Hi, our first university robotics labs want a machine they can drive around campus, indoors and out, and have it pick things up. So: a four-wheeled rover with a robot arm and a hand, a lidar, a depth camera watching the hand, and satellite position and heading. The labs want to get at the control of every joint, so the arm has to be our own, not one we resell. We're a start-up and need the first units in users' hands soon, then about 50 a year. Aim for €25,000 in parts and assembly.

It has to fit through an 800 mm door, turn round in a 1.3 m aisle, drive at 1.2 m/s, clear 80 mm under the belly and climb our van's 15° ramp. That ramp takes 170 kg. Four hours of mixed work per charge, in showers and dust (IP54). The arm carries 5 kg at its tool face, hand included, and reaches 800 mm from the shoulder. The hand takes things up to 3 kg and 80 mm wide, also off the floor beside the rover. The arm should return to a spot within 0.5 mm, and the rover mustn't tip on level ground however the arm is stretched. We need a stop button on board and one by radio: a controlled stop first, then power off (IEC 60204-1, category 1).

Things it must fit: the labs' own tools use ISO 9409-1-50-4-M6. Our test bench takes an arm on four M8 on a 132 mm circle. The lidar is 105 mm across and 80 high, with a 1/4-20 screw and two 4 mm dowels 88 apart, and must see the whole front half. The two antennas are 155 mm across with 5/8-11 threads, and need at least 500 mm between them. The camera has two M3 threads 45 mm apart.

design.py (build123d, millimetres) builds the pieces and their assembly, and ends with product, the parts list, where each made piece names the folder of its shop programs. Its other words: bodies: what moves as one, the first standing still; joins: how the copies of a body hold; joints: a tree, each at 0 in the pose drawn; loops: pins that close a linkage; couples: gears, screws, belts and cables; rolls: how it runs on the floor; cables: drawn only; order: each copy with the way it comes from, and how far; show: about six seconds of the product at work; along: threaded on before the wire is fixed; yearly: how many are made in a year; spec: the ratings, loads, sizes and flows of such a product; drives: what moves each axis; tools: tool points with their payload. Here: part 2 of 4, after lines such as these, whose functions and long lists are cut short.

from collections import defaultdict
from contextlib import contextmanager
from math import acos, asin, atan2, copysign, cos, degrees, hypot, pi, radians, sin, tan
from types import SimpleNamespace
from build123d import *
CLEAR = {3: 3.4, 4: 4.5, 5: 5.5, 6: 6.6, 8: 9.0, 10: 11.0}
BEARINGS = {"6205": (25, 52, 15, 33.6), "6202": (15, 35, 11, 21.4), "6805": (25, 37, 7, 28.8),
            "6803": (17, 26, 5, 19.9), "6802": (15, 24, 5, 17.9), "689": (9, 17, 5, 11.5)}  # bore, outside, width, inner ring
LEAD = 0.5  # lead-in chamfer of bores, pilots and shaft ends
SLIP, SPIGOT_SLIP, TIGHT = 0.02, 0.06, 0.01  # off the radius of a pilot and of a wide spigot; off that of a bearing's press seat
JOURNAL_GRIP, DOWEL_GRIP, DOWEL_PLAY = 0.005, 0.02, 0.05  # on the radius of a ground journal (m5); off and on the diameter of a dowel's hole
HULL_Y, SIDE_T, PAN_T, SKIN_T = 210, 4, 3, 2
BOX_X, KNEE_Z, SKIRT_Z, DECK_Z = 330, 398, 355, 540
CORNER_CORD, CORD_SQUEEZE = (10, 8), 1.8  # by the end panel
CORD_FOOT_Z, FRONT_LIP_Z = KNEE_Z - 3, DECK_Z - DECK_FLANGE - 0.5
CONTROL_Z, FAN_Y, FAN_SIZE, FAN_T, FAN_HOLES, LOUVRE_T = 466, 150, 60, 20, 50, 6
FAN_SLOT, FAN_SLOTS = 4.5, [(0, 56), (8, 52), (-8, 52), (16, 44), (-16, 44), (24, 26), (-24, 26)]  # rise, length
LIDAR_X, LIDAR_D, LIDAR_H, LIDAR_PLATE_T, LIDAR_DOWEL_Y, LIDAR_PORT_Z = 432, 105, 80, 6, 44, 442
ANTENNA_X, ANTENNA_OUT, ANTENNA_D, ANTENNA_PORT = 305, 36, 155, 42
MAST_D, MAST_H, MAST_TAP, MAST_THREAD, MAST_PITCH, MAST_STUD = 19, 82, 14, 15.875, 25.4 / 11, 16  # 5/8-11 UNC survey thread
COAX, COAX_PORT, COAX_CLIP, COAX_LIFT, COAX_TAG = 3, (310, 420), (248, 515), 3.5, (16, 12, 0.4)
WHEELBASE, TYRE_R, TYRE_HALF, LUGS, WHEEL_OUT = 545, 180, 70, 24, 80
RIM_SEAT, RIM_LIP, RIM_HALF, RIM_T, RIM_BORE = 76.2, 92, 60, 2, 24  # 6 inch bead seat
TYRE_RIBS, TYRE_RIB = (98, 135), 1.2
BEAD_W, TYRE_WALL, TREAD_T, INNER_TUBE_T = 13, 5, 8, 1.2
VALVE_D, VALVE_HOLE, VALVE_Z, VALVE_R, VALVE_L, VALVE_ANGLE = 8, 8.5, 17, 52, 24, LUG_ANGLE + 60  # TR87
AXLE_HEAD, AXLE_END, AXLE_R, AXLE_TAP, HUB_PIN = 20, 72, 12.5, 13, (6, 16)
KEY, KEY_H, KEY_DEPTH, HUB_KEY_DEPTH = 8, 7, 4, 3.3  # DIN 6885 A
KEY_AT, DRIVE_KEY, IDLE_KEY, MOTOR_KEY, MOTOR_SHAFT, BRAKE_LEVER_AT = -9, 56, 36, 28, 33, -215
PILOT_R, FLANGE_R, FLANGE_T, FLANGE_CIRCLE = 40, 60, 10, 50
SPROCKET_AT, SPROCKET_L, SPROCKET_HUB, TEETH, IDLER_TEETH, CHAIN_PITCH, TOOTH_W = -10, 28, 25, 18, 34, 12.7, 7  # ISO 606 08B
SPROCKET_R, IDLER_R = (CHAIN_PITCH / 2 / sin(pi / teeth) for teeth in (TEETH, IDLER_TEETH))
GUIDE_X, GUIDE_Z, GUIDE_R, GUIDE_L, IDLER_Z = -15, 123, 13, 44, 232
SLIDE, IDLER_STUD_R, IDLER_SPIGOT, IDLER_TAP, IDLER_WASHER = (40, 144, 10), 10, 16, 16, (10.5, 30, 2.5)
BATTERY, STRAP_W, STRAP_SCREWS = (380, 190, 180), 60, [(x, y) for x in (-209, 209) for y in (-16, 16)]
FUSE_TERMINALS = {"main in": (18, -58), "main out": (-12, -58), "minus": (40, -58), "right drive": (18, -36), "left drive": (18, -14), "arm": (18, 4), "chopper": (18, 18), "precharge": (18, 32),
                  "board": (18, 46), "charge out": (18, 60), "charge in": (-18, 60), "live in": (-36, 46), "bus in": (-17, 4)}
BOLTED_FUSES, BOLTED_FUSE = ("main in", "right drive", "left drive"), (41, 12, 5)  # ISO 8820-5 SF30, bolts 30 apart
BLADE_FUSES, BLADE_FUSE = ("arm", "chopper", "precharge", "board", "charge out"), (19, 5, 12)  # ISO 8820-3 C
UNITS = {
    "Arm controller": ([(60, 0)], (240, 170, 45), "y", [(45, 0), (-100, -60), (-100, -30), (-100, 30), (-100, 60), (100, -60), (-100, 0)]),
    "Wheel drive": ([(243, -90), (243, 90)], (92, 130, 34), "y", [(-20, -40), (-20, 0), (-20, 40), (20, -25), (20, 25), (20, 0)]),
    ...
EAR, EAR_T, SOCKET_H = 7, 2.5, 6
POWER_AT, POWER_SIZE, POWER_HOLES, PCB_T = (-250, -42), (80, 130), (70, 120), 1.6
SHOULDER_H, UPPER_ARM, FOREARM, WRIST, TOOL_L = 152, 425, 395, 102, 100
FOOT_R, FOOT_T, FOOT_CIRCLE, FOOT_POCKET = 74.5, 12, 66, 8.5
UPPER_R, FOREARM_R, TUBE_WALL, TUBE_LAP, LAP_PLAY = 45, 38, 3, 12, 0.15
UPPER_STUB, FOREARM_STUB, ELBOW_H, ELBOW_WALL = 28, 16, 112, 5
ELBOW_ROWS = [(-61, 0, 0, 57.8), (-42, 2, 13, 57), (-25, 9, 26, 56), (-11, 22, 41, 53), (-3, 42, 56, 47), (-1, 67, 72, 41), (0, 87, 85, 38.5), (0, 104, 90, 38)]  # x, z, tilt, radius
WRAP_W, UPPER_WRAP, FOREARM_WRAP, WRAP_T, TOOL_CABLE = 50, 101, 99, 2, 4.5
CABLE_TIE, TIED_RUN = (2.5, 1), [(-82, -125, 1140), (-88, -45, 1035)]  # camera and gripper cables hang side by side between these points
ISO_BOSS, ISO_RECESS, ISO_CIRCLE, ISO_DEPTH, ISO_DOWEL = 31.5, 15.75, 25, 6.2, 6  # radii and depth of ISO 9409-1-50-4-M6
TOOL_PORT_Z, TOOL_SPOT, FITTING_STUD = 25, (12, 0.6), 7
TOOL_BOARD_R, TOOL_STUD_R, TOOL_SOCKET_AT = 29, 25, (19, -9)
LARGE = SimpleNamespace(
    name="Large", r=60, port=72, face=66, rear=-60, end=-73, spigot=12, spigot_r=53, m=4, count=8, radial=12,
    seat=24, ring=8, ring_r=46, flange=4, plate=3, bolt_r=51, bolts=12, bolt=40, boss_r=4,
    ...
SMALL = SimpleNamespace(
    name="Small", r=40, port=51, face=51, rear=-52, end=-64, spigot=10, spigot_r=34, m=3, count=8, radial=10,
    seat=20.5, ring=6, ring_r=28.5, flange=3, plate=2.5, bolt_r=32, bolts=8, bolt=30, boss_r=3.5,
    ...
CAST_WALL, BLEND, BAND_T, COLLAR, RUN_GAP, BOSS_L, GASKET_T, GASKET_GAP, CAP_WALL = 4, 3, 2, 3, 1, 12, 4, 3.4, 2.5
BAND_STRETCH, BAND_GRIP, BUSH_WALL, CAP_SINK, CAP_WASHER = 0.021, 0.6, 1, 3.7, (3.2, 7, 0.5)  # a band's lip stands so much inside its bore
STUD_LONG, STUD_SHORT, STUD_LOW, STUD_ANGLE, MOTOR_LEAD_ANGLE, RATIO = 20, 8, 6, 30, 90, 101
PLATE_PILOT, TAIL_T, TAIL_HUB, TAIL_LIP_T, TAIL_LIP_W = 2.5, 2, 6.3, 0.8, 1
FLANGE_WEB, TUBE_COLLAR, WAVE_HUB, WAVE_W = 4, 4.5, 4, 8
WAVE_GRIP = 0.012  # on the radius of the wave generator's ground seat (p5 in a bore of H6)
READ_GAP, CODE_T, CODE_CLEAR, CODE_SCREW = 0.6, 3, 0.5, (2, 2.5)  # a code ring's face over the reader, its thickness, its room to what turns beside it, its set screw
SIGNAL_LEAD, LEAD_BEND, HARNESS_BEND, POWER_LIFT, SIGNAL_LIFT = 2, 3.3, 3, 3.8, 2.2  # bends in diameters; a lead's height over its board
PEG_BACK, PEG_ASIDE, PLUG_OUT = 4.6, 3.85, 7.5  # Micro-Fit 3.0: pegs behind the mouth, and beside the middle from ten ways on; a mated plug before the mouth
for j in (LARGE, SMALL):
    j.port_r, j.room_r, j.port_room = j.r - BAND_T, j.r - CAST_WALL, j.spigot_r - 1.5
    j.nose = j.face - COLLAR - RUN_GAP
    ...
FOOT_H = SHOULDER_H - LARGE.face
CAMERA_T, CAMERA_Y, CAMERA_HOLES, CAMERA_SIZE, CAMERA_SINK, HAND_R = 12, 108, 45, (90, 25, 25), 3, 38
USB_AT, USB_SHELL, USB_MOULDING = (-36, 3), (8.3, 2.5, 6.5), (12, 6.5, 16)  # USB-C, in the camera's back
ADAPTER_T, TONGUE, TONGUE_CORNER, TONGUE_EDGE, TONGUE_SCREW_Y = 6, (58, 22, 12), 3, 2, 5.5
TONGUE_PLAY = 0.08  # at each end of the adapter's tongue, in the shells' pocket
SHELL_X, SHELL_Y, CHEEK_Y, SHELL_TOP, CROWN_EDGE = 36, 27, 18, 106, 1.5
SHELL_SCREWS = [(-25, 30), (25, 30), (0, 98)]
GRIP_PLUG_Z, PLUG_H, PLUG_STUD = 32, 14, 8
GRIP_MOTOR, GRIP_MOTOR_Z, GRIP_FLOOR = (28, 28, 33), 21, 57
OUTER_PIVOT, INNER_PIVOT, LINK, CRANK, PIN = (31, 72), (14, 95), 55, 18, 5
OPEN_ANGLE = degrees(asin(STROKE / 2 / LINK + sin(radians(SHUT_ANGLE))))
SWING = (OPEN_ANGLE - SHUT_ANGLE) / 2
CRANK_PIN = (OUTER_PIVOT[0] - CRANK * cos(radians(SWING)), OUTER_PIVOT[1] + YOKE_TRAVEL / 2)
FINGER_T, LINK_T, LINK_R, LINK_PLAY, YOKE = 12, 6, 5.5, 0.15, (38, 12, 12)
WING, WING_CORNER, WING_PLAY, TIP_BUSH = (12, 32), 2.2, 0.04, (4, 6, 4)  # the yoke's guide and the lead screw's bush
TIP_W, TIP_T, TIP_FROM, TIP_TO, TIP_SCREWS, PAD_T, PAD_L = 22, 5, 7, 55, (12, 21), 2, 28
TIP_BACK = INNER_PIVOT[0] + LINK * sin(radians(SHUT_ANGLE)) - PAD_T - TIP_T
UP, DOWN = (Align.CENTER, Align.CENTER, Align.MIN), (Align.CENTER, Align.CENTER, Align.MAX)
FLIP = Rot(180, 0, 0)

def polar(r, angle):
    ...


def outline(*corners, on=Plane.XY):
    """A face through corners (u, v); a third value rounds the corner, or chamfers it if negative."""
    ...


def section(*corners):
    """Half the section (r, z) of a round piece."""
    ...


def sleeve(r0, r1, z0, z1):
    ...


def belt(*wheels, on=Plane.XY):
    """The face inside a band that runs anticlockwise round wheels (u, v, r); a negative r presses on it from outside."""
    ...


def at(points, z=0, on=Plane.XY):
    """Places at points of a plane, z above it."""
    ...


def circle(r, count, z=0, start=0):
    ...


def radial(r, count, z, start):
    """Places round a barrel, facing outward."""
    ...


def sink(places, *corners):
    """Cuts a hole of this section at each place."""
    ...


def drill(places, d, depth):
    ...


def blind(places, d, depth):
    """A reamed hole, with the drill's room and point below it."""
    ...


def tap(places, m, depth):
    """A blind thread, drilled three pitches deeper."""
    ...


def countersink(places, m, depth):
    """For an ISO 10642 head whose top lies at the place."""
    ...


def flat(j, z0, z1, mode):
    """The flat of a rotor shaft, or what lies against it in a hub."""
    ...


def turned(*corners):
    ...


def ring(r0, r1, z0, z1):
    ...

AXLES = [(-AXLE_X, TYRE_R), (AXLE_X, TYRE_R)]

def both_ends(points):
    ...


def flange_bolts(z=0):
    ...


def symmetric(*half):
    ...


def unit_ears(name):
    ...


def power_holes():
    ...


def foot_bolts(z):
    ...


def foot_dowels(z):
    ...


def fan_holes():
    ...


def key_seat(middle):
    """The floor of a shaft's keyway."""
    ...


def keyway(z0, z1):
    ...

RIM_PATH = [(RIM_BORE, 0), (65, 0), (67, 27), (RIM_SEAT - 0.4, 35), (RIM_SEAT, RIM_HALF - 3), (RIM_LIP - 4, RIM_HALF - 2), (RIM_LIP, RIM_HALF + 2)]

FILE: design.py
IDLER_AT = SPROCKET_AT - SPROCKET_L + (TOOTH_W - BEARINGS["6202"][2]) / 2


def make_idler_slide():
    """Covers the side plate's slot from inside, wherever the idler is set."""
    with BuildPart() as slide:
        with BuildSketch():
            RectangleRounded(*SLIDE[:2], 6)
        extrude(amount=-SLIDE[2])
        drill(at([(0, 0)]), IDLER_SPIGOT, SLIDE[2])
    return slide.part


def make_idler_stud():
    """Its screw clamps the slide to the side plate, and is set from outside."""
    bore, _, w, _ = BEARINGS["6202"]
    r, groove, spigot, top, shoulder, end = bore / 2 - SLIP, bore / 2 - 0.35, IDLER_SPIGOT / 2 + SLIP, -SIDE_T - 0.5, -SIDE_T - SLIDE[2], IDLER_AT - 3.5
    with BuildPart() as stud:
        revolve(section((0, end), (r, end, -LEAD), (r, IDLER_AT - 1.1), (groove, IDLER_AT - 1.1), (groove, IDLER_AT), (r, IDLER_AT), (r, IDLER_AT + w),
                        (IDLER_STUD_R, IDLER_AT + w), (IDLER_STUD_R, shoulder), (spigot, shoulder), (spigot, top, -LEAD), (0, top)), Axis.Z)
        tap([Pos(0, 0, top)], 10, IDLER_TAP)
    return stud.part


def make_chain_guide():
    return turned((CLEAR[6] / 2, 0), (GUIDE_R, 0, -1), (GUIDE_R, GUIDE_L, -1), (CLEAR[6] / 2, GUIDE_L))


def both_sides(half):
    """A wheel's section (r, z), from its outer half."""
    return [*half, *[(c[0], -c[1], *c[2:]) for c in half[::-1]]]


def carcass(wall=0, tread=0):
    """Sidewall, shoulder and crown of a tyre, so far inside it."""
    return [(124, TYRE_HALF + 3 - wall, 50 - wall), (TYRE_R - 17 - tread, TYRE_HALF - 14 - wall, 34 - tread), (TYRE_R - 7 - tread, 16, 70 - tread)]


def tyre_room(inset=0):
    return [(RIM_SEAT - 0.5 + inset, RIM_HALF - 3 - BEAD_W - inset / 2), (RIM_LIP + 4, RIM_HALF - 3 - inset, 10), *carcass(TYRE_WALL + inset, TREAD_T + inset)]


def make_inner_tube():
    """At 1 bar it presses each bead on its flange with 3 kN, which holds 245 N m dry and 145 wet. The valve's core is left out."""
    t, r = INNER_TUBE_T, VALVE_D / 2
    room = lambda inset: section((RIM_PATH[1][0] + 0.2 + inset, 0), *both_sides([(RIM_PATH[2][0] + inset, RIM_PATH[2][1] - inset / 2, 4), (RIM_PATH[3][0] + inset, RIM_PATH[3][1] - inset / 2), *tyre_room(inset)]))
    (root,), (bend,) = radial(RIM_PATH[2][0], 1, VALVE_Z, VALVE_ANGLE), circle(VALVE_R, 1, VALVE_Z - r - 1, VALVE_ANGLE)
    with BuildPart() as tube:
        revolve(room(0), Axis.Z)
        with Locations(root):
            Cylinder(r - 0.2, RIM_PATH[2][0] - VALVE_R, align=DOWN)
        with Locations(bend):
            Cylinder(r, VALVE_L, align=UP)
        drill([bend * Pos(0, 0, VALVE_L)], r, VALVE_L - 2)
        drill([root * Pos(0, 0, 2 * t)], r - 1, RIM_PATH[2][0] + 2 * t - VALVE_R)
        revolve(room(t), Axis.Z, mode=Mode.SUBTRACT)
    return tube.part


def make_tyre():  # the lugs have flat flanks, and flat tops but for the middle row, which is rounded to the tyre's radius
    """Its beads are drawn a little into the rim's seats and flanges, on which the air presses them."""
    bead = [(RIM_SEAT - 0.5, RIM_HALF - 7), (RIM_SEAT + 3.5, RIM_HALF - 2.3), (RIM_LIP - 3.5, RIM_HALF - 1.5), (RIM_LIP + 3, RIM_HALF + 3)]
    casing = section(*both_sides(bead + carcass()), *both_sides(tyre_room())[::-1])
    ribs = [(r, max(v.Z for v in casing.intersect(Edge.make_line((r, 0, 0), (r, 0, TYRE_R))).vertices())) for r in TYRE_RIBS]
    middle = Solid.extrude(outline((-17, -12), (3, -12), (17, 12), (-3, 12), on=Plane.YZ.offset(TYRE_R - 12)), (20, 0, 0))
    lugs = [(0, (middle & Solid.make_cylinder(TYRE_R, 40, Plane.XY.offset(-20))).solid())]
    for s in (-1, 1):
        face = Plane((TYRE_R - 3.6, 0, 27 * s), (0, s, 0), (cos(radians(15)), 0, s * sin(radians(15))))
        hook = outline(*[(s * u, v) for u, v in ((-16, -11), (8, -11), (18, 12), (1, 12), (-4, 1), (-15, 1))], on=face)
        shoulder = outline(*[(r, s * z) for r, z in ((TYRE_R - 8, 43), (TYRE_R - 13, 55), (TYRE_R - 22, 64), (145, 68), (144, 61), (TYRE_R - 18, 43))], on=Plane.XZ.offset(11))
        lugs += [(180 / LUGS, Solid.extrude(hook, face.z_dir * -12)), (0, Solid.extrude(shoulder, (0, 23, 0)))]
    with BuildPart() as tyre:
        revolve(casing, Axis.Z)
        for r, z in both_sides(ribs):
            with Locations((0, 0, z)):
                Torus(r, TYRE_RIB)
        for turn, lug in lugs:
            with PolarLocations(0, LUGS, turn):
                add(lug)
    return tyre.part


def set_screws(over_key, on_shaft):
    """Places on a sprocket's hub, at these radii."""
    return [radial(r, 1, SPROCKET_L - 9, angle)[0] for r, angle in ((over_key, 0), (on_shaft, 90))]


def make_sprocket():
    tip = SPROCKET_R + 2.4
    with BuildPart() as sprocket:
        revolve(section((AXLE_R, 0), (tip, 0), (tip, TOOTH_W), (SPROCKET_HUB, TOOTH_W), (SPROCKET_HUB, SPROCKET_L, -1), (AXLE_R, SPROCKET_L)), Axis.Z)
        drill(circle(SPROCKET_R, TEETH, TOOTH_W, 180 / TEETH), 8.6, TOOTH_W)
        keyway(0, SPROCKET_L)
        drill(set_screws(SPROCKET_HUB, SPROCKET_HUB), 6, SPROCKET_HUB - AXLE_R + 1)
    return sprocket.part


def make_idler():
    """With the outer ring of its bearing."""
    _, outer, w, _ = BEARINGS["6202"]
    r, tip, z0, z1 = outer / 2, IDLER_R + 2.4, (w - TOOTH_W) / 2, (w + TOOTH_W) / 2
    with BuildPart() as idler:
        revolve(section((r, 0), (r, z0), (tip, z0), (tip, z1), (r, z1), (r, w), *ball_row("6202", 0.04)[::-1]), Axis.Z)
        drill(circle(IDLER_R, IDLER_TEETH, z1), 8.6, TOOTH_W)
    return idler.part


def make_chain():
    """Drawn as a band that straddles the teeth; three of the idler's are in mesh."""
    loop = lambda out, z: belt((*AXLES[0], SPROCKET_R + out), (*AXLES[1], SPROCKET_R + out), (GUIDE_X, IDLER_Z, IDLER_R + out), on=Plane.XY.offset(z))
    with BuildPart() as chain:
        extrude(loop(5.9, -4), TOOTH_W + 8)
        extrude(loop(-5.9, -4), TOOTH_W + 8, mode=Mode.SUBTRACT)
        extrude(loop(2.45, -0.4), TOOTH_W + 0.8, mode=Mode.SUBTRACT)
    return chain.part


MOTOR_SOCKETS = [(-150, 46), (-225, 46)]  # along the motor, above its axis


def make_wheel_motor():
    """Planetary gearbox and servomotor; its flange lies on z = 0."""
    with BuildPart() as motor:
        for size, z0, z1 in ((90, -16, 0), (84, -115, -92), (80, -260, -115)):
            with BuildSketch(Plane.XY.offset(z0)):
                RectangleRounded(size, size, 8)
            extrude(amount=z1 - z0)
        revolve(section((0, -92), (44, -92), (44, -16), (PILOT_R - SLIP, -16), (PILOT_R - SLIP, 3, -LEAD), (0, 3)), Axis.Z)
        for z, y in MOTOR_SOCKETS:
            with Locations(Pos(0, y, z) * Rot(-90, 0, 0)):
                Cylinder(9, 8, align=DOWN)
        extrude(outline((40, -10), (50, -10), (64, 14, 2), (59, 17, 2), (48, 6), (40, 6), on=Plane.XY.offset(BRAKE_LEVER_AT)), 6, both=True)  # the brake's release lever
        drill(at([(0, 0)], 3), 2 * AXLE_R + 0.1, 43)
        drill(flange_bolts(), 8, 14)
    return motor.part


def make_wheel_motor_shaft():
    with BuildPart() as shaft:
        revolve(section((0, -39.9), (AXLE_R - SLIP, -39.9), (AXLE_R - SLIP, MOTOR_SHAFT, -1), (0, MOTOR_SHAFT)), Axis.Z)
        with BuildSketch(key_seat(MOTOR_SHAFT - 1.5 - MOTOR_KEY / 2)):
            SlotOverall(MOTOR_KEY, KEY)
        extrude(amount=KEY_H)
    return shaft.part


def make_key(length):
    with BuildPart() as key:
        with BuildSketch():
            SlotOverall(length, KEY)
        extrude(amount=KEY_H)
    return key.part


# ---------------------------------------------------------------- arm joints

PORT = Plane((0, 0, 0), (0, 0, 1), (1, 0, 0))  # z along a joint's port


def port_screws(j, z, r=None):
    """The radial screws of a coupling, z along it."""
    return radial(j.port_r - 0.3 if r is None else r, j.count, z, 180 / j.count)


def port_holes(j, place=Location()):
    """Bore and screw holes of a port whose face lies at the place and looks along its +z."""
    sink([place], (0, 0), (j.spigot_r + LEAD, 0), (j.spigot_r, -LEAD), (j.spigot_r, -j.spigot - 0.5), (0, -j.spigot - 0.5))
    countersink([place * p for p in port_screws(j, -j.spigot / 2)], j.m, j.port_r - j.spigot_r + 1)


def spigot_holes(j, z):
    tap(port_screws(j, z, j.spigot_r), j.m, j.radial + j.spigot_r - j.port_r + 1.5)


def gear_bolts(j, z):
    return circle(j.bolt_r, j.bolts, z, 180 / j.bolts)


def output_bolts(j, z):
    return circle(j.out_bolt_r, j.out_bolts, z, 180 / j.count + 180 / j.out_bolts)


def collar_screws(j, z):
    return circle(j.collar_bolt_r, 3, z, 60)


def grub(j, part, out=0):
    """The place of a hub's set screw, so far out from the shaft that its tip bears on."""
    r, z = {"rotor code ring": (j.code_seat - SLIP, (j.shaft_tail + j.shaft_stop) / 2), "output code ring": (j.tube_seat - TIGHT, j.tail - CODE_T / 2)}[part]
    return radial(r + out, 1, z, 0)


def grub_hole(j, part):
    """Mouth, size and length of the thread for it."""
    wall = {"rotor code ring": j.code_r - j.code_seat + SLIP, "output code ring": CODE_SCREW[1] + TIGHT}[part]
    return grub(j, part, wall), CODE_SCREW[0], wall + 0.2


def puller_holes(j):
    """Mouths, size and length of the threads in a wave generator's face, by which a puller draws it off its shaft."""
    return circle(j.tube_seal[1] / 2 + j.puller_m, 4, j.wave_face, 45), j.puller_m, 2 * j.puller_m


def cap_screws(j, z):
    return [p * FLIP for p in circle(j.bolt_r, 4, z, 45)]


def studs(j, z):
    return [p * FLIP for p in circle(j.stud_r, 3, z, STUD_ANGLE)]


def housing_body(j, stock=0):
    """The outside of a joint housing, with stock on its three ends."""
    with BuildPart() as body:
        revolve(sleeve(0, j.r, j.rear - stock, j.nose + stock), Axis.Z)
        with BuildSketch(PORT):
            Circle(j.port_r)
        extrude(amount=j.port + stock)
        fillet(edges().filter_by(GeomType.BSPLINE), BLEND)
    return body.part


def housing_room(j, stock=0, past=1):
    """Its inside, less stock where it is machined; it runs past the three ends."""
    front, rear, ring_r = j.nose + past, j.rear - past, j.ring_r - stock
    with BuildPart() as room:
        revolve(sleeve(0, j.room_r, rear, j.seat), Axis.Z)
        revolve(sleeve(0, j.room_r - stock, j.seat, front), Axis.Z)
        with BuildSketch(PORT):
            Circle(j.port_room)
        extrude(amount=j.port + past)
        revolve(sleeve(ring_r, j.room_r, j.seat - j.ring, j.seat + stock), Axis.Z, mode=Mode.SUBTRACT)
        for place in circle(j.bolt_r, 4, rear, 45):
            extrude(belt((0, 0, j.boss_r), (j.boss_r + 3, 0, j.boss_r + 2), on=Plane(place)), BOSS_L + past, mode=Mode.SUBTRACT)
    return room.part


def joint_housing(j):
    body, room = housing_body(j), housing_room(j)
    with BuildPart() as housing:
        add(body)
        add(room, mode=Mode.SUBTRACT)
        revolve(sleeve(j.port_r - 0.1, j.r + 1, j.nose - 3, j.nose), Axis.Z, mode=Mode.SUBTRACT)
        port_holes(j, PORT.offset(j.port).location)
        drill(gear_bolts(j, j.seat), j.m, j.ring)
        tap(cap_screws(j, j.rear), 3, 8.5)
    return housing.part


def motor_sleeve(j):
    """Holds the stator and the rear bearing."""
    pilot, coil_r, seat, mouth = j.ring_r - SPIGOT_SLIP, j.stator_r - 0.8, j.floor - j.bearing_w, j.front_bearing - PLATE_PILOT - 0.5
    with BuildPart() as cup:
        revolve(section((j.bearing_r - 2, j.back), (j.sleeve_r, j.back, -LEAD), (j.sleeve_r, j.seat - j.ring), (pilot, j.seat - j.ring, -LEAD), (pilot, j.seat), (j.gear_r, j.seat), (j.gear_r, j.front_bearing),
                        (j.mouth_r, j.front_bearing, -LEAD), (j.mouth_r, mouth), (j.stator_r + SLIP, mouth), (j.stator_r + SLIP, j.stack[0]), (coil_r, j.stack[0]), (coil_r, j.floor),
                        (j.bearing_r, j.floor, -LEAD), (j.bearing_r, seat), (j.bearing_r - 2, seat)), Axis.Z)
        drill(gear_bolts(j, j.front_bearing), CLEAR[j.m], j.flange)
        drill(studs(j, j.back), 3, j.floor - j.back)
        drill([p * FLIP for p in circle(j.lead_r, 1, j.back, MOTOR_LEAD_ANGLE)], j.lead + 2 * BUSH_WALL, j.floor - j.back)
    return cup.part


def bearing_plate(j):
    """Holds the front bearing and the rotor's seal, and centres the reducer. The reducer's screws clamp its rim; it stays 1 clear of the diaphragm."""
    r, rim, seal, lip = j.mouth_r - SLIP, j.stator_r - 0.5, j.seal[1] / 2, j.journal_r + 2
    back, top, seat, floor = j.front_bearing, j.gear_back + 2, j.front_bearing + j.bearing_w + j.washer_h, j.seal_face - j.seal[2]
    with BuildPart() as plate:
        revolve(section((j.bearing_r, back, -LEAD), (rim, back), (rim, back - PLATE_PILOT), (r, back - PLATE_PILOT, -LEAD), (r, back), (j.gear_r, back), (j.gear_r, j.gear_back), (r, j.gear_back), (r, top, -LEAD),
                        (j.snout_r, top), (j.snout_r, j.seal_face, -LEAD), (seal, j.seal_face, -LEAD), (seal, floor), (lip, floor), (lip, seat), (j.bearing_r, seat)), Axis.Z)
        drill(gear_bolts(j, j.gear_back), CLEAR[j.m], j.plate)
    return plate.part


def rotor_shaft(j, stock=0):
    """A shoulder at its tail sets the rotor's code ring. stock: left on the journals and the wave generator's seat for grinding."""
    r, journal, shoulder, seat, collar = j.shaft_r - SLIP, j.journal_r + JOURNAL_GRIP + stock, j.journal_r + 1.3, j.magnet_r - SLIP, j.magnet_r + 2
    nose, rear, front, (z0, z1) = j.shaft_r + WAVE_GRIP + stock, j.back - 0.5, j.hub, j.stack
    with BuildPart() as shaft:
        revolve(section((j.bore_r, j.shaft_tail), (j.code_seat - SLIP, j.shaft_tail, -0.3), (j.code_seat - SLIP, j.shaft_stop), (r, j.shaft_stop, -0.2),
                        (r, rear), (journal, rear), (journal, j.floor), (shoulder, j.floor), (shoulder, z0 - 2), (collar, z0 - 2), (collar, z0),
                        (seat, z0), (seat, z1, -LEAD), (shoulder, z1), (shoulder, j.front_bearing), (journal, j.front_bearing), (journal, front), (nose, front), (nose, j.shaft_end, -0.3), (j.bore_r, j.shaft_end)), Axis.Z)
        flat(j, j.tail, rear - 1.5, Mode.SUBTRACT)
        flat(j, front + 1.5, j.shaft_end, Mode.SUBTRACT)
    return shaft.part


def output_flange(j):
    """Comes off by its screws alone, and lays the reducer's screws open; the cable tube and its code ring stay in place."""
    back, r, floor = j.face - COLLAR, j.spigot_r - SPIGOT_SLIP, j.dish
    with BuildPart() as flange:
        revolve(section((j.tube_r, j.gear_face, -LEAD), (j.out_r + SLIP, j.gear_face), (j.out_r + SLIP, back, -LEAD), (j.port_r, back, -0.3), (j.port_r, j.face), (r, j.face), (r, j.flange_face, -LEAD),
                        (j.dish_r, j.flange_face, -LEAD), (j.dish_r, floor), (j.tube_r, floor, -0.3)), Axis.Z)
        drill(output_bolts(j, j.flange_face), CLEAR[j.m], j.flange_face - j.gear_face)
        drill(output_bolts(j, j.flange_face), 2 * j.m, j.m + 0.3)
        drill(collar_screws(j, floor), CLEAR[3], FLANGE_WEB)
        spigot_holes(j, j.face + j.spigot / 2)
    return flange.part


def cable_tube(j, stock=0):
    """Guards the harness and turns the output encoder, whose ring stops on the step to its tail. Its collar is screwed behind the output flange,
    a seal runs on it, and its tail runs in a bearing. stock: left for grinding."""
    r, journal, nose, back = j.tube_r - TIGHT + stock, j.tube_seat - TIGHT + stock, j.tube_r - SLIP, j.gear_face - TUBE_COLLAR
    with BuildPart() as tube:
        revolve(section((j.tube_bore, j.tube_end, 0.4), (journal, j.tube_end, -0.3), (journal, j.tube_stop), (r, j.tube_stop, -0.2), (r, back), (j.collar_r, back, -0.3), (j.collar_r, j.gear_face, -0.3),
                        (nose, j.gear_face), (nose, j.dish, -0.3), (j.tube_bore, j.dish, 1)), Axis.Z)
        drill(collar_screws(j, j.gear_face), 3, TUBE_COLLAR)
    return tube.part


def tail_plate(j):
    """Holds the cable tube's bearing behind the encoder reader. A lip keeps the bearing off the driver board, and the output code ring's hub shuts it in."""
    r, rim, top, back = BEARINGS[j.tail_bearing][1] / 2 - TIGHT / 2, j.stud_r + 4.5, j.reader - PCB_T, j.tube_end - TAIL_LIP_T
    with BuildPart() as plate:
        revolve(section((r - TAIL_LIP_W, back), (r + TAIL_LIP_W, back, -0.3), (r + TAIL_LIP_W, j.tube_end), (j.tail_r, j.tube_end, -LEAD), (j.tail_r, top - TAIL_T),
                        (rim, top - TAIL_T, -LEAD), (rim, top), (r, top, -0.3), (r, j.tube_end), (r - TAIL_LIP_W, j.tube_end)), Axis.Z)
        drill(studs(j, top - TAIL_T), CLEAR[3], TAIL_T)
    return plate.part


def joint_cap(j):
    rim, inner, floor = j.rear - GASKET_GAP, j.room_r - 0.3, j.end + CAP_WALL
    with BuildPart() as cap:
        revolve(section((0, j.end), (j.r, j.end, 4), (j.r, rim), (inner, rim), (inner, j.rear - 0.5), (inner - 1.5, j.rear - 0.5), (inner - 1.5, floor, 1.5), (0, floor)), Axis.Z)
        with Locations(*circle(j.bolt_r - 0.4, 4, j.end + 1, 45)):
            Cylinder(j.boss_r, j.rear - j.end - 1, align=UP)
        with Locations(*circle(j.bolt_r - 1, 4, j.end + 1, 45)):
            Cylinder(5.2, 5, align=UP)
        drill(cap_screws(j, j.end), CLEAR[3], j.rear - j.end)
        drill(cap_screws(j, j.end), CAP_WASHER[1] + 0.4, CAP_SINK)
    return cap.part


def cap_gasket(j):
    return ring(j.room_r, j.r, 0, GASKET_T)


def mouths(j):
    """A driver board's sockets: the middle of each mouth, and the way it faces. The large board has a second, fused one at its hole for the wrist's harness."""
    found = {"axis": (-j.mouth, 0, 0), **({"wrist": (SMALL.mouth, 0, 180)} if j is LARGE else {})}
    for name, (x, y, angle) in j.leads.items():
        u, v = polar(max(LEAD_BEND * j.lead_d[name], 10) + PLUG_OUT * (name == "port"), angle)
        found[name] = (x - u, y - v, angle)
    return found


def pegs(x, y, angle, ways):
    """Where the pegs of a Micro-Fit socket with this mouth go through its board, whose y is the joint's -y."""
    u, v = polar(PEG_BACK, angle)
    return [(x - u + p, v - y - q) for p, q in (polar(side * PEG_ASIDE, angle + 90) for side in ((-1, 1) if ways >= 10 else (0,)))]


def driver_board(j):
    """All its sockets face the cap; the leads reach them through notches in its edge."""
    sockets = mouths(j)
    with BuildPart() as board:
        with BuildSketch():
            Circle(j.board_r)
            Circle(j.hole_r, mode=Mode.SUBTRACT)
            with PolarLocations(j.bolt_r + 1, 4, 45):
                Circle(j.boss_r + 2.5, mode=Mode.SUBTRACT)
            for name, (x, y, angle) in j.leads.items():
                along, across = 2.3 * j.lead_d[name], j.lead_d[name] / 2 + 0.75
                u, v = (along, across) if angle == 180 else (across, along)
                with Locations((copysign(abs(x) - u + j.r / 2, x), -copysign(abs(y) - v + j.r / 2, y))):
                    RectangleRounded(j.r, j.r, 1.5, mode=Mode.SUBTRACT)
            with PolarLocations(j.stud_r, 3, -STUD_ANGLE):
                Circle(1.6, mode=Mode.SUBTRACT)
            with Locations(*[peg for name, ways in j.micro_fit.items() for peg in pegs(*sockets[name], ways)]):
                Circle(1.5, mode=Mode.SUBTRACT)
        extrude(amount=PCB_T)
    return board.part


def make_large_housing():
    return joint_housing(LARGE)


def make_large_motor_sleeve():
    return motor_sleeve(LARGE)


def make_large_bearing_plate():
    return bearing_plate(LARGE)


def make_large_rotor_shaft():
    return rotor_shaft(LARGE)


def make_large_output_flange():
    return output_flange(LARGE)


def make_large_cable_tube():
    return cable_tube(LARGE)


def make_large_tail_plate():
    return tail_plate(LARGE)


def make_large_cap():
    return joint_cap(LARGE)


def make_large_gasket():
    return cap_gasket(LARGE)


def make_large_driver_board():
    return driver_board(LARGE)


def make_small_housing():
    return joint_housing(SMALL)


def make_small_motor_sleeve():
    return motor_sleeve(SMALL)


def make_small_bearing_plate():
    return bearing_plate(SMALL)


def make_small_rotor_shaft():
    return rotor_shaft(SMALL)


def make_small_output_flange():
    return output_flange(SMALL)


def make_small_cable_tube():
    return cable_tube(SMALL)


def make_small_tail_plate():
    return tail_plate(SMALL)


def make_small_cap():
    return joint_cap(SMALL)


def make_small_gasket():
    return cap_gasket(SMALL)


def make_small_driver_board():
    return driver_board(SMALL)


def make_stator(j):
    (z0, z1), r0, r1 = j.stack, j.gap_r + 1.5, j.stator_r - 1.5
    return turned((j.gap_r, z0), (r0, z0), (r0, z0 - j.coil, 2), (r1, z0 - j.coil, 2), (r1, z0), (j.stator_r, z0), (j.stator_r, z1), (r1, z1), (r1, z1 + j.coil, 2), (r0, z1 + j.coil, 2), (r0, z1), (j.gap_r, z1))


def make_magnet_ring(j):
    return ring(j.magnet_r, j.gap_r - 0.4, *j.stack)


def raceway(j, gap):
    z, r = j.gear_back + j.gear_ring / 2 + 2, j.out_r + gap
    return [(r, z - 3 - gap), (r + 2 + gap, z), (r, z + 3 + gap)]

def make_flexspline(j):
    """With the outer ring of the crossed roller bearing."""
    z0, z1, gap = j.gear_back, j.gear_back + j.gear_ring, 0.05
    with BuildPart() as spline:
        revolve(section((j.flex_r, z0 + 3), (j.mouth_r, z0 + 3), (j.mouth_r, z0), (j.gear_r, z0), (j.gear_r, z1, -LEAD), (j.out_r + gap, z1), *raceway(j, gap)[::-1], (j.out_r + gap, z0 + 4),
                        (j.flex_r + 0.8, z0 + 4), (j.flex_r + 0.8, j.gear_face - 4), (j.flex_r, j.gear_face - 4)), Axis.Z)
        drill(gear_bolts(j, z1), CLEAR[j.m], j.gear_ring)
    return spline.part


def make_circular_spline(j):
    """With the inner ring of the crossed roller bearing."""
    with BuildPart() as spline:
        revolve(section((j.flex_r + 1, j.gear_back + 4.1), (j.out_r, j.gear_back + 4.1), *raceway(j, 0), (j.out_r, j.gear_face, -0.3), (j.flex_r + 1, j.gear_face)), Axis.Z)
        drill(output_bolts(j, j.gear_face), j.m, 9)
    return spline.part


def make_wave_generator(j):
    z0, z1, seal, floor = j.hub, j.wave_face, j.tube_seal[1] / 2, j.wave_face - j.tube_seal[2]
    with BuildPart() as cam:
        revolve(section((j.shaft_r, z0), (j.shaft_r + WAVE_HUB, z0), (j.shaft_r + WAVE_HUB, z1 - WAVE_W), (j.flex_r - 0.1, z1 - WAVE_W), (j.flex_r - 0.1, z1), (seal, z1, -0.3), (seal, floor), (j.shaft_r, floor)), Axis.Z)
        flat(j, z0 + 2, floor, Mode.ADD)
        drill(*puller_holes(j))
    return cam.part


def ears(j, z, t):
    for angle in range(STUD_ANGLE, 360, 120):
        extrude(belt((0, 0, j.brake_r - 6), (*polar(j.stud_r, angle), 4.5), on=Plane.XY.offset(z)), -t)


def make_brake(j):
    """Spring-applied; coil, armature and pressure plate."""
    z0, z1, r = j.back, j.back - j.brake_l, j.shaft_r + 3.5
    with BuildPart() as brake:
        revolve(sleeve(0, j.brake_r, z1, z0), Axis.Z)
        ears(j, z0, j.ear_t)
        revolve(section((0, z0), (r, z0), (r, z1 + 5), (j.brake_r - 1.5, z1 + 5), (j.brake_r - 1.5, z1 + 2), (r, z1 + 2), (r, z1), (0, z1)), Axis.Z, mode=Mode.SUBTRACT)
        drill(studs(j, z0 - j.ear_t), CLEAR[3], j.ear_t)
    return brake.part


def make_brake_disc(j):
    z1, r = j.back - j.brake_l, j.shaft_r + 3
    with BuildPart() as disc:
        revolve(section((j.shaft_r, z1 + 0.5), (r, z1 + 0.5), (r, z1 + 2.1), (j.brake_r - 2, z1 + 2.1), (j.brake_r - 2, z1 + 4.9), (r, z1 + 4.9), (r, z1 + 9), (j.shaft_r, z1 + 9)), Axis.Z)
        flat(j, z1 + 0.5, z1 + 9, Mode.ADD)
    return disc.part


def make_rotor_code_ring(j):
    with BuildPart() as code:
        revolve(section((j.code_r - 3, j.tail), (j.code_r, j.tail), (j.code_r, j.shaft_stop), (j.code_seat, j.shaft_stop, -0.2), (j.code_seat, j.shaft_tail), (j.code_r - 3, j.shaft_tail)), Axis.Z)
        drill(*grub_hole(j, "rotor code ring"))
    return code.part


def make_output_code_ring(j):
    """Its hub passes through the reader."""
    hub, r = j.tube_seat + CODE_SCREW[1], j.code_r - 4
    with BuildPart() as code:
        revolve(section((j.tube_seat, j.tail - CODE_T), (hub, j.tail - CODE_T), (hub, j.tail), (r, j.tail), (r, j.tube_stop), (j.tube_seat, j.tube_stop)), Axis.Z)
        drill(*grub_hole(j, "output code ring"))
    return code.part


def make_encoder_reader(j):
    with BuildPart() as reader:
        revolve(sleeve(0, j.code_r + 0.5, j.reader - PCB_T, j.reader), Axis.Z)
        ears(j, j.reader, PCB_T)
        drill(at([(0, 0)], j.reader), 2 * (j.tube_seat + CODE_SCREW[1] + CODE_CLEAR), PCB_T)
        drill(studs(j, j.reader - PCB_T), 3.2, PCB_T)
    return reader.part


def make_band(j):
    """Covers a coupling's screws; its greased lip presses on the housing beyond the turning gap. Bore and lip are drawn unstretched; z = 0 is the port's face."""
    z0, z1, bore = -COLLAR - RUN_GAP - 2.7, j.spigot - 1.4, j.port_r * (1 - BAND_STRETCH)
    lip = bore - BAND_GRIP
    return turned((lip, z0 + 0.6), (lip, z0), (j.r, z0, 0.6), (j.r, z1, 0.6), (j.port_r, z1), (bore, z1 - 1.6), (bore, -COLLAR), (j.port_r + 0.7, -COLLAR))


def make_lead_bush(j):
    return ring(j.lead / 2 + 0.2, j.lead / 2 + BUSH_WALL - 0.05, j.back, j.floor)


# ---------------------------------------------------------------- arm links


def foot_slot():
    """The second dowel's slot, which only clocks the foot."""
    return Pos(0, -FOOT_CIRCLE) * SlotCenterToCenter(2, 6 + DOWEL_PLAY, rotation=90).face()


def make_foot():
    j, seat, slot = LARGE, FOOT_H - LARGE.spigot, foot_slot()
    with BuildPart() as foot:
        revolve(section((j.spigot_r + 1, 0, -LEAD), (FOOT_R, 0, -LEAD), (FOOT_R, FOOT_T, 4), (j.r, 52, 60), (j.r, seat), (j.port_r, seat), (j.port_r, FOOT_H), (j.port_room, FOOT_H), (j.port_room, 50), (j.spigot_r + 1, 44)), Axis.Z)
        port_holes(j, Pos(0, 0, FOOT_H))
        with BuildSketch(Plane.XY.offset(FOOT_T)):
            with PolarLocations(FOOT_CIRCLE + 11, 4, 45):
                SlotCenterToCenter(20, 2 * FOOT_POCKET)
        extrude(amount=FOOT_H, mode=Mode.SUBTRACT)
        drill(foot_bolts(FOOT_T), CLEAR[8], FOOT_T)
        blind([foot_dowels(0)[0] * FLIP], 6 + DOWEL_PLAY, 8)
        extrude(slot, 8, dir=(0, 0, 1), mode=Mode.SUBTRACT)
    return foot.part


def tube_end(j, r, stub, collar, stock=0):
    """Plugs into a port at z = 0 and into a tube of radius r at z = stub. stock: left on spigot and shoulder until it is welded."""
    spigot, lap, bore = j.spigot_r - SPIGOT_SLIP + stock, r - TUBE_WALL - LAP_PLAY, r - TUBE_WALL - 3
    room = min(bore, j.spigot_r - 12)
    with BuildPart() as end:
        revolve(section((room, -j.spigot, -LEAD), (spigot, -j.spigot, -LEAD), (spigot, -stock), *collar, (r, stub), (lap, stub), (lap, stub + TUBE_LAP, -LEAD), (bore, stub + TUBE_LAP, -LEAD),
                        *([(bore, 10), (room, 0)] if room < bore else [])), Axis.Z)
        spigot_holes(j, -j.spigot / 2)
    return end.part


def make_upper_arm_end(stock=0):
    land = LARGE.port_r - BAND_GRIP / 2  # under a band's lip, which stands still here
    return tube_end(LARGE, UPPER_R, UPPER_STUB, [(land, -stock), (land, 7), (LARGE.r, 7), (LARGE.r, 10, 2), (UPPER_R, 19, 6)], stock)


def make_forearm_end(stock=0):
    return tube_end(SMALL, FOREARM_R, FOREARM_STUB, [(SMALL.port_r, -stock)], stock)


def make_upper_arm_tube():
    return ring(UPPER_R - TUBE_WALL, UPPER_R, 0, UPPER_ARM - 2 * (LARGE.port + UPPER_STUB))


def make_forearm_tube():
    return ring(FOREARM_R - TUBE_WALL, FOREARM_R, 0, FOREARM - SMALL.port - FOREARM_STUB - ELBOW_H)


ELBOW_PORT = Plane((-LARGE.port, 0, 0), (0, 0, 1), (-1, 0, 0))


def elbow_bend(less=(0, 0)):
    """The elbow's flowing part, or its room if walls (at the port, elsewhere) are taken off."""
    rims = [Wire.make_circle(r - less[k > 0], Plane((x, 0, z), (-sin(radians(tilt)), 0, cos(radians(tilt))), (cos(radians(tilt)), 0, sin(radians(tilt))))) for k, (x, z, tilt, r) in enumerate(ELBOW_ROWS)]
    return Solid.make_loft(rims)


def elbow_body(stock=0):
    top, lap = ELBOW_H + TUBE_LAP, FOREARM_R - TUBE_WALL - LAP_PLAY
    with BuildPart() as body:
        add(elbow_bend())
        with BuildSketch(ELBOW_PORT.offset(stock)):
            Circle(LARGE.port_r)
        extrude(amount=-LARGE.spigot - stock)
        spigot = [(FOREARM_R, top + stock), (0, top + stock)] if stock else [(FOREARM_R, ELBOW_H), (lap, ELBOW_H), (lap, top), (0, top)]
        revolve(section((0, ELBOW_ROWS[-1][1]), (FOREARM_R, ELBOW_ROWS[-1][1]), *spigot), Axis.Z)
    return body.part


def elbow_room(past=1):
    z, r = ELBOW_ROWS[-1][1], FOREARM_R - ELBOW_WALL
    with BuildPart() as room:
        add(elbow_bend((ELBOW_WALL + 3, ELBOW_WALL)))
        with BuildSketch(ELBOW_PORT.offset(past)):
            Circle(LARGE.port_room)
        extrude(amount=-LARGE.spigot - past)
        revolve(section((0, z), (r, z), (r - 3, ELBOW_H - 2), (r - 3, ELBOW_H + TUBE_LAP + past), (0, ELBOW_H + TUBE_LAP + past)), Axis.Z)
    return room.part


def make_elbow():
    body, room = elbow_body(), elbow_room()
    with BuildPart() as elbow:
        add(body)
        add(room, mode=Mode.SUBTRACT)
        port_holes(LARGE, ELBOW_PORT.location)
    return elbow.part


TOOL_H = TOOL_L - SMALL.face
TOOL_ROOM = TOOL_H - 14


def tool_screws(z):
    return circle(ISO_CIRCLE, 4, z, 45)


def tool_dowel(z):
    return circle(ISO_CIRCLE, 1, z, 90)


def tool_ports(r=SMALL.r - TOOL_SPOT[1]):
    """Tool socket and teach button, on their spot faces."""
    return radial(r, 2, TOOL_PORT_Z, 0)


def tool_studs(z):
    return [p * FLIP for p in circle(TOOL_STUD_R, 3, z, STUD_ANGLE)]


# The tool board's sockets: the middle of each mouth, and the way it faces
TOOL_MOUTHS = {"harness": (0, SMALL.mouth, 270), "tool": (*TOOL_SOCKET_AT, 90), "button": (-TOOL_SOCKET_AT[0], TOOL_SOCKET_AT[1], 90)}


def make_tool_board():
    with BuildPart() as board:
        with BuildSketch():
            Circle(TOOL_BOARD_R)
            with PolarLocations(TOOL_STUD_R, 3, -STUD_ANGLE):
                Circle(1.6, mode=Mode.SUBTRACT)
            with Locations(*pegs(*TOOL_MOUTHS["harness"], SMALL.micro_fit["axis"])):
                Circle(1.5, mode=Mode.SUBTRACT)
        extrude(amount=PCB_T)
    return board.part


def make_tool_flange():
    j, shoulder = SMALL, TOOL_H - 6.5
    with BuildPart() as flange:
        revolve(section((j.port_room, 0), (j.port_r, 0), (j.port_r, j.spigot), (j.r, j.spigot), (j.r, shoulder, -2), (ISO_BOSS, shoulder), (ISO_BOSS, TOOL_H, -1), (ISO_RECESS, TOOL_H, -1),
                        (ISO_RECESS, TOOL_H - ISO_DEPTH), (0, TOOL_H - ISO_DEPTH), (0, TOOL_ROOM), (j.port_room, TOOL_ROOM)), Axis.Z)
        port_holes(j, FLIP)
        tap(tool_screws(TOOL_H), 6, 8.5)
        blind(tool_dowel(TOOL_H), ISO_DOWEL, ISO_DEPTH)
        drill(tool_ports(j.r), *TOOL_SPOT)
        drill(tool_ports(), 8, j.r - j.port_room)
        tap(tool_studs(TOOL_ROOM), 3, 9)
    return flange.part


def make_wrap(r):
    """Hook-and-loop strap round a tube and two cables, which lie toward +x."""
    loop = lambda out: belt((0, 0, r + out), (r + TOOL_CABLE / 2, -TOOL_CABLE / 2, TOOL_CABLE / 2 + 0.5 + out), (r + TOOL_CABLE / 2, TOOL_CABLE / 2, TOOL_CABLE / 2 + 0.5 + out))
    with BuildPart() as wrap:
        extrude(loop(WRAP_T), WRAP_W)
        extrude(loop(0), WRAP_W, mode=Mode.SUBTRACT)
    return wrap.part


# ---------------------------------------------------------------- hand


def camera_screws(z):
    return [p * FLIP for p in at(both_ends([(CAMERA_HOLES / 2, CAMERA_Y)]), z)]


def make_camera_bracket():
    neck, head, top = 24, CAMERA_HOLES / 2 + 6.5, CAMERA_Y + 12
    with BuildPart() as bracket:
        with BuildSketch():
            Circle(HAND_R)
            add(outline((-neck, 0), (neck, 0), (neck, top - 34, 8), (head, top - 24, 8), (head, top, 5), (-head, top, 5), (-head, top - 24, 8), (-neck, top - 34, 8)))
            fillet(vertices().filter_by(lambda v: abs(hypot(v.X, v.Y) - HAND_R) < 0.01 and abs(abs(v.X) - neck) < 0.01), 8)
        extrude(amount=CAMERA_T)
        drill(at([(0, 0)], CAMERA_T), 2 * ISO_RECESS, CAMERA_T)
        drill(tool_screws(CAMERA_T), CLEAR[6], CAMERA_T)
        drill(tool_dowel(CAMERA_T), ISO_DOWEL - DOWEL_GRIP, CAMERA_T)
        drill(camera_screws(0), CLEAR[3], CAMERA_T)
        drill(camera_screws(0), 6, CAMERA_SINK)
    return bracket.part


def tongue_screws(x, sides=(-1, 1)):
    return [Pos(s * x, k * TONGUE_SCREW_Y, ADAPTER_T + TONGUE[2] / 2) * Rot(0, 90 * s, 0) for s in (-1, 1) for k in sides]


def make_adapter():
    """Its spigot passes the camera bracket and centres in the tool flange."""
    r, end = ISO_RECESS - SLIP, -CAMERA_T - 5
    with BuildPart() as adapter:
        revolve(section((0, end), (r, end, -1), (r, 0), (HAND_R, 0, -LEAD), (HAND_R, ADAPTER_T), (0, ADAPTER_T)), Axis.Z)
        with BuildSketch(Plane.XY.offset(ADAPTER_T)):
            RectangleRounded(*TONGUE[:2], TONGUE_CORNER)
        extrude(amount=TONGUE[2])
        chamfer(edges().group_by(Axis.Z)[-1], TONGUE_EDGE)
        drill(tool_screws(ADAPTER_T), CLEAR[6], ADAPTER_T)
        drill(tool_dowel(ADAPTER_T), ISO_DOWEL + DOWEL_PLAY, ADAPTER_T)
        tap(tongue_screws(TONGUE[0] / 2), 4, 10)
    return adapter.part


SHELL_OUTLINE = symmetric((SHELL_X, ADAPTER_T), (SHELL_X, 36, 6), (28, 48, 8), (28, 56, 8), (40, 66, 6), (40, 78, 6), (21, SHELL_TOP, 6))
SHELL_CROWN = symmetric((SHELL_X + 1, ADAPTER_T - 1), (SHELL_X + 1, 22), (19, 24, 7), (19, 78, 8), (10, 88, 6))
LINK_ROOM = FINGER_T / 2 + LINK_T + 2 * LINK_PLAY
YOKE_TOP = CRANK_PIN[1] + YOKE[2] / 2


def shell_pockets():
    """Outline and depth of each pocket under a shell's parting face."""
    edge, tongue, top, foot = ADAPTER_T - 8, TONGUE[0] / 2 + TONGUE_PLAY, ADAPTER_T + TONGUE[2] + 1, GRIP_MOTOR_Z - 0.05
    w, h, guide = GRIP_MOTOR[0] / 2 + 0.05, GRIP_MOTOR[2] + 0.1, WING[0] / 2 + WING_PLAY
    with BuildSketch() as motor:
        with Locations((0, foot + h / 2)):
            Rectangle(2 * w, h)
        with Locations(*[(s * (w + 0.5), z) for s in (-1, 1) for z in (foot + 3.3, foot + h - 3.3)]):
            SlotOverall(9, 6.6)
    with BuildSketch() as links:
        add(outline((-50, GRIP_FLOOR), (50, GRIP_FLOOR), (50, SHELL_TOP + 9), (-50, SHELL_TOP + 9)))
        add(outline(*symmetric((7, YOKE_TOP, 2), (7, SHELL_TOP + 10))), mode=Mode.SUBTRACT)
    return [(links.face(), LINK_ROOM), (outline(*symmetric((tongue, edge), (tongue, top, 3.2))), TONGUE[1] / 2 + 0.2), (outline(*symmetric((25, edge), (25, ADAPTER_T + 8, 4.2))), SHELL_Y - 3),
            (motor.face(), w), (outline(*symmetric((guide, foot + h - 4, WING_CORNER - 0.1), (guide, YOKE_TOP, WING_CORNER - 0.1))), WING[1] / 2 + 0.2)]


def gripper_shell(upper):
    """Lies on its parting face z = 0; y runs along the tool."""
    pockets, bush = shell_pockets(), TIP_BUSH[1] / 2
    with BuildPart() as shell:
        extrude(outline(*SHELL_OUTLINE), SHELL_Y)
        extrude(outline((-50, 0), (50, 0), (50, 120), (-50, 120), on=Plane.XY.offset(CHEEK_Y)) - outline(*SHELL_CROWN, on=Plane.XY.offset(CHEEK_Y)), SHELL_Y, mode=Mode.SUBTRACT)
        chamfer(faces().sort_by(Axis.Z)[-1].edges(), CROWN_EDGE)
        for face, depth in pockets:
            extrude(face, depth, dir=(0, 0, 1), mode=Mode.SUBTRACT)
        sink([Pos(0, YOKE_TOP, 0) * Rot(90, 0, 0)], (0, 1), (bush, 1), (bush, -TIP_BUSH[2] - bush, bush - 0.01), (0, -TIP_BUSH[2] - bush))
        drill(at(both_ends([OUTER_PIVOT, INNER_PIVOT]), CHEEK_Y), PIN + DOWEL_PLAY, CHEEK_Y)
        ends = [Pos(s * SHELL_X, ADAPTER_T + TONGUE[2] / 2, TONGUE_SCREW_Y) * Rot(0, 90 * s, 0) for s in (-1, 1)]
        drill(ends, CLEAR[4], SHELL_X - TONGUE[0] / 2 + 1)
        if upper:
            drill(at(SHELL_SCREWS, CHEEK_Y), CLEAR[4], CHEEK_Y)
            drill(at(SHELL_SCREWS, CHEEK_Y), 8, 6)
        else:
            tap([p * FLIP for p in at(SHELL_SCREWS)], 4, 10)
            drill(at([(0, GRIP_PLUG_Z)], SHELL_Y), 8, SHELL_Y)
    return shell.part


def make_upper_shell():
    return gripper_shell(True)


def make_lower_shell():
    return gripper_shell(False)


YOKE_WING = symmetric((WING[0] / 2, -YOKE[2] / 2), (WING[0] / 2, YOKE[2] / 2, WING_CORNER))


def make_yoke():
    """The lead screw's nut; its slots take the crank pins, and its wings run in a channel of each shell. y runs along the screw."""
    with BuildPart() as yoke:
        with BuildSketch():
            RectangleRounded(YOKE[0], YOKE[2], 1)
            with Locations(*both_ends([(YOKE[0] / 2, 0)])):
                SlotCenterToCenter(2 * (YOKE[0] / 2 - OUTER_PIVOT[0] + CRANK) + 1, PIN + 0.08, mode=Mode.SUBTRACT)
        extrude(amount=YOKE[1] / 2, both=True)
        extrude(outline(*YOKE_WING), WING[1] / 2, both=True)
        drill([Pos(0, YOKE[2] / 2, 0) * Rot(-90, 0, 0)], 6, YOKE[2])
    return yoke.part


def make_outer_link():
    """Pivot at the origin, finger pin on +y, crank toward the yoke."""
    crank = polar(CRANK, 180 + OPEN_ANGLE - SWING)
    with BuildPart() as link:
        extrude(belt((0, 0, LINK_R), (8, 30, 4), (0, LINK, LINK_R)), LINK_T)
        extrude(belt((0, 0, LINK_R), (*crank, LINK_R - 0.5)), LINK_T)
        fillet(edges().filter_by(Axis.Z).sort_by_distance((-LINK_R, 3, LINK_T / 2))[0], 3)
        drill(at([(0, 0), (0, LINK), crank], LINK_T), PIN - DOWEL_GRIP, LINK_T)
    return link.part


def make_inner_link():
    with BuildPart() as link:
        extrude(belt((0, 0, LINK_R), (0, LINK, LINK_R)), LINK_T)
        drill(at([(0, 0), (0, LINK)], LINK_T), PIN - DOWEL_GRIP, LINK_T)
    return link.part


KNUCKLE = (OUTER_PIVOT[0] - INNER_PIVOT[0], OUTER_PIVOT[1] - INNER_PIVOT[1])


def tip_screws(x):
    return [Pos(x, y, 0) * Rot(0, -90, 0) for y in TIP_SCREWS]


def make_finger():
    """The inner link's pin is its origin."""
    (x, y), top = KNUCKLE, TIP_SCREWS[-1] + 6
    with BuildPart() as finger:
        extrude(outline((-TIP_BACK, top, 1), (-TIP_BACK, TIP_FROM - 1), (-6.5, 2, 3), (-6.5, -3, 6), (x - 1, y - 8, 5), (x + 9, y - 2, 5), (10, 6, 10), (6, top, 2)), FINGER_T / 2, both=True)
        drill(at([(0, 0), KNUCKLE], FINGER_T / 2), PIN + DOWEL_PLAY, FINGER_T)
        tap(tip_screws(-TIP_BACK), 3, 6)
    return finger.part


def make_finger_tip():
    """Its gripping side is z = TIP_T."""
    with BuildPart() as tip:
        extrude(outline(*symmetric((TIP_W / 2, TIP_FROM, 1), (TIP_W / 2, TIP_TO, 5))), TIP_T)
        countersink(at([(0, y) for y in TIP_SCREWS], TIP_T - 0.1), 3, TIP_T)
    return tip.part


def make_finger_pad():
    with BuildPart() as pad:
        extrude(outline(*symmetric((TIP_W / 2 - 1, TIP_TO - PAD_L, 1), (TIP_W / 2 - 1, TIP_TO - 1, 4))), PAD_T)
    return pad.part


def make_grip_motor():
    with BuildPart() as motor:
        with BuildSketch():
            RectangleRounded(*GRIP_MOTOR[:2], 3)
        extrude(amount=GRIP_MOTOR[2])
        drill(at([(0, 0)], GRIP_MOTOR[2]), 6.1, 15)
    return motor.part


GRIP_THREAD_END = YOKE_TOP - GRIP_MOTOR_Z - 0.3


def make_grip_screw():
    root, r, tip = GRIP_MOTOR[2] - 14.9, TIP_BUSH[0] / 2 - SLIP, GRIP_THREAD_END + TIP_BUSH[2]
    return turned((0, root), (3, root), (3, GRIP_THREAD_END, -0.3), (r, GRIP_THREAD_END), (r, tip, -0.3), (0, tip))


def make_camera():
    """Depth camera: two M3, 45 apart, in its back at z = 0."""
    l, h, d = CAMERA_SIZE
    with BuildPart() as camera:
        with BuildSketch():
            SlotOverall(l, h)
        extrude(amount=d)
        fillet(edges().group_by(Axis.Z)[0], 3)
        with BuildSketch(Plane.XY.offset(d)):
            SlotOverall(l - 4, h - 4)
        extrude(amount=-0.6, mode=Mode.SUBTRACT)
        drill(at([(-32, 0), (-17, 0), (4, 0), (32, 0)], d), 9, 2)
        drill([p * FLIP for p in at(both_ends([(CAMERA_HOLES / 2, 0)]))], 3, 5)
        with BuildSketch():
            with Locations(USB_AT):
                SlotOverall(*USB_SHELL[:2], rotation=90)
        extrude(amount=USB_SHELL[2], mode=Mode.SUBTRACT)
    return camera.part


def make_camera_plug():
    with BuildPart() as plug:
        for (w, t, length), toward in ((USB_SHELL, 1), (USB_MOULDING, -1)):
            with BuildSketch():
                SlotOverall(w, t, rotation=90)
            extrude(amount=toward * length)
        chamfer(edges().group_by(Axis.Z)[0], 0.8)
    return plug.part


# ---------------------------------------------------------------- bought units


def make_power_board():
    with BuildPart() as board:
        with BuildSketch():
            RectangleRounded(*POWER_SIZE, 3)
        extrude(amount=PCB_T)
        drill(at(power_holes(), PCB_T), 3.2, PCB_T)
    return board.part


def make_unit(name):
    _, (l, w, h), along, sockets = UNITS[name]
    with BuildPart() as unit:
        with BuildSketch():
            RectangleRounded(l, w, 4)
        extrude(amount=h)
        chamfer(edges().group_by(Axis.Z)[-1], 1.5)
        with Locations(*unit_ears(name)):
            Box(*((2 * EAR + 1, 16) if along == "x" else (16, 2 * EAR + 1)), EAR_T, align=UP)
        with Locations(*at(sockets, h)):
            Box(12, 12, SOCKET_H, align=UP)
        drill(at(unit_ears(name), EAR_T), CLEAR[4], EAR_T)
    return unit.part


def make_fuse_block():
    base = make_unit("Fuse block")
    with BuildPart() as block:
        add(base)
        for names, size, x in ((BOLTED_FUSES, BOLTED_FUSE, 3), (BLADE_FUSES, BLADE_FUSE, 0)):
            with Locations(*at([(x, FUSE_TERMINALS[name][1]) for name in names], UNITS["Fuse block"][1][2])):
                Box(*size, align=UP)
    return block.part


BATTERY_SOCKETS = [(-165, -70), (-165, 70), (-130, 56)]  # minus, plus, charge


def make_battery():
    with BuildPart() as battery:
        Box(*BATTERY, align=UP)
        fillet(edges().filter_by(Axis.Y), 5)
        with Locations(*at(BATTERY_SOCKETS, BATTERY[2])):
            Cylinder(9, SOCKET_H, align=UP)
    return battery.part


def make_lidar():
    r, h = LIDAR_D / 2, LIDAR_H
    with BuildPart() as lidar:
        revolve(section((0, 0), (r, 0, 3), (r, 17), (r - 4, 17), (r - 4, 56), (r, 56), (r, h - 9), (r - 1, h - 9), (r - 1, h, 4), (0, h)), Axis.Z)
        drill([FLIP], 6.35, 9)
        drill([p * FLIP for p in circle(LIDAR_DOWEL_Y, 2, 0, 90)], 4.1, 6)
    return lidar.part


def make_lidar_window():
    return ring(LIDAR_D / 2 - 4, LIDAR_D / 2 - 0.5, 17, 56)


def make_antenna_base():
    r = ANTENNA_D / 2
    with BuildPart() as base:
        revolve(section((0, 0), (20, 0, 2), (28, 8), (30, 14), (r - 5, 20, 6), (r, 26, 2), (r, 31), (0, 31)), Axis.Z)
        with Locations((ANTENNA_PORT, 0, 0)):
            Cylinder(5.5, 20, align=UP)
        drill([FLIP], MAST_THREAD, MAST_STUD + 3)
    return base.part


def make_radome():
    r = ANTENNA_D / 2 - 1.5
    with BuildPart() as dome:
        with BuildSketch(Plane.XZ):
            with BuildLine():
                Polyline((0, 62), (0, 31), (r, 31))
                ThreePointArc((r, 31), (r - 2, 35), (r - 6, 38.5))
                TangentArc((0, 62), (r - 6, 38.5), tangent=(1, 0))
            make_face()
        revolve(axis=Axis.Z)
    return dome.part


def make_whip():
    return turned((0, -9), (3, -9), (3, 0), (5, 0), (5, 12, -1), (3.5, 12), (3.5, 30), (2.2, 36), (2, 105, 1.5), (0, 105))


def make_game_pad():
    """Lies on its grips and the two bulges under its triggers, facing +x."""
    with BuildPart() as pad:
        with BuildSketch(Plane.XY.offset(22)):
            RectangleRounded(74, 124, 30)
        extrude(amount=24)
        fillet(edges().filter_by(Axis.Z, reverse=True), 9)
        for s in (-1, 1):
            root, tip = Vector(-6, 44 * s, 29), Vector(-48, 60 * s, 16.76)
            length = (tip - root).length
            grip = Solid.revolve(section((0, -19), (19.5, -19, 18), (16, length + 16, 15.5), (0, length + 16)), 360, Axis.Z)
            add(Plane(root, z_dir=tip - root) * grip)
            with Locations((20, 38 * s, 0)):
                add(Solid.revolve(section((0, 0), (11, 0, 8), (15, 32), (0, 32)), 360, Axis.Z))
            with Locations((-18, 20 * s, 44)):
                add(Solid.revolve(section((0, 0), (5, 0), (5, 7), (10, 8), (10, 13, 3), (0, 13)), 360, Axis.Z))
        with Locations((8, -36, 44)):
            with PolarLocations(10, 4):
                Cylinder(4.5, 6, align=UP)
        with Locations((8, 36, 44)):
            Box(24, 8, 6, align=UP)
            Box(8, 24, 6, align=UP)
    return pad.part


def make_fan():
    with BuildPart() as fan:
        with BuildSketch():
            RectangleRounded(FAN_SIZE, FAN_SIZE, 4)
            Circle(FAN_SIZE / 2 - 1.5, mode=Mode.SUBTRACT)
            Circle(13)
            with PolarLocations(20, 7):
                Rectangle(19, 3, rotation=20)
        extrude(amount=-FAN_T)
        drill(at(fan_holes()), 4.3, FAN_T)
    return fan.part


def make_louvre():
    """A fan's guard, whose slats shed rain."""
    half, fall = FAN_SLOT / 2, LOUVRE_T - 1
    with BuildPart() as louvre:
        with BuildSketch():
            RectangleRounded(FAN_SIZE + 10, FAN_SIZE + 10, 5)
        extrude(amount=LOUVRE_T)
        for rise, length in FAN_SLOTS:
            slot = outline((rise - half, 0), (rise + half, 0), (rise + half - fall, LOUVRE_T), (rise - half - fall, LOUVRE_T), on=Plane.YZ)
            extrude(slot, length / 2 - 2, both=True, mode=Mode.SUBTRACT)
        drill(at(fan_holes(), LOUVRE_T), CLEAR[4], LOUVRE_T)
    return louvre.part


def make_corner_cord():
    """Closes a corner of the deck and the seam between two panels under it; its foot presses on the cover's knee."""
    with BuildPart() as cord:
        Box(*CORNER_CORD, DECK_Z - 1 - CORD_FOOT_Z, align=UP)
    return cord.part


def make_coax_clip():
    with BuildPart() as clip:
        with BuildSketch():
            RectangleRounded(14, 18, 2)
        extrude(amount=1.5)
        extrude(outline((-3.2, 1), (3.2, 1), (3.2, COAX_LIFT + 3, 2), (-3.2, COAX_LIFT + 3, 2), on=Plane.XZ), 4, both=True)
        drill([Pos(0, 9, COAX_LIFT) * Rot(-90, 0, 0)], 3.4, 18)
    return clip.part


def make_coax_tag():
    """A flag label, folded round a lead that runs along z."""
    length, w, t = COAX_TAG
    with BuildPart() as tag:
        with BuildSketch():
            Circle(COAX / 2 + t)
            Rectangle(length, 2 * t, align=(Align.MIN, Align.CENTER))
            Circle(COAX / 2, mode=Mode.SUBTRACT)
        extrude(amount=-w)
    return tag.part


def make_cable_tie():
    """Round two cables that lie side by side along x."""
    w, t = CABLE_TIE
    with BuildPart() as tie:
        with BuildSketch():
            SlotCenterToCenter(TOOL_CABLE, TOOL_CABLE + 2 * t)
            SlotCenterToCenter(TOOL_CABLE, TOOL_CABLE, mode=Mode.SUBTRACT)
        extrude(amount=w / 2, both=True)
        with Locations((0, TOOL_CABLE / 2)):
            Box(w + 2 * t, 4 * t, w + 2 * t, align=(Align.CENTER, Align.MIN, Align.CENTER))
    return tie.part
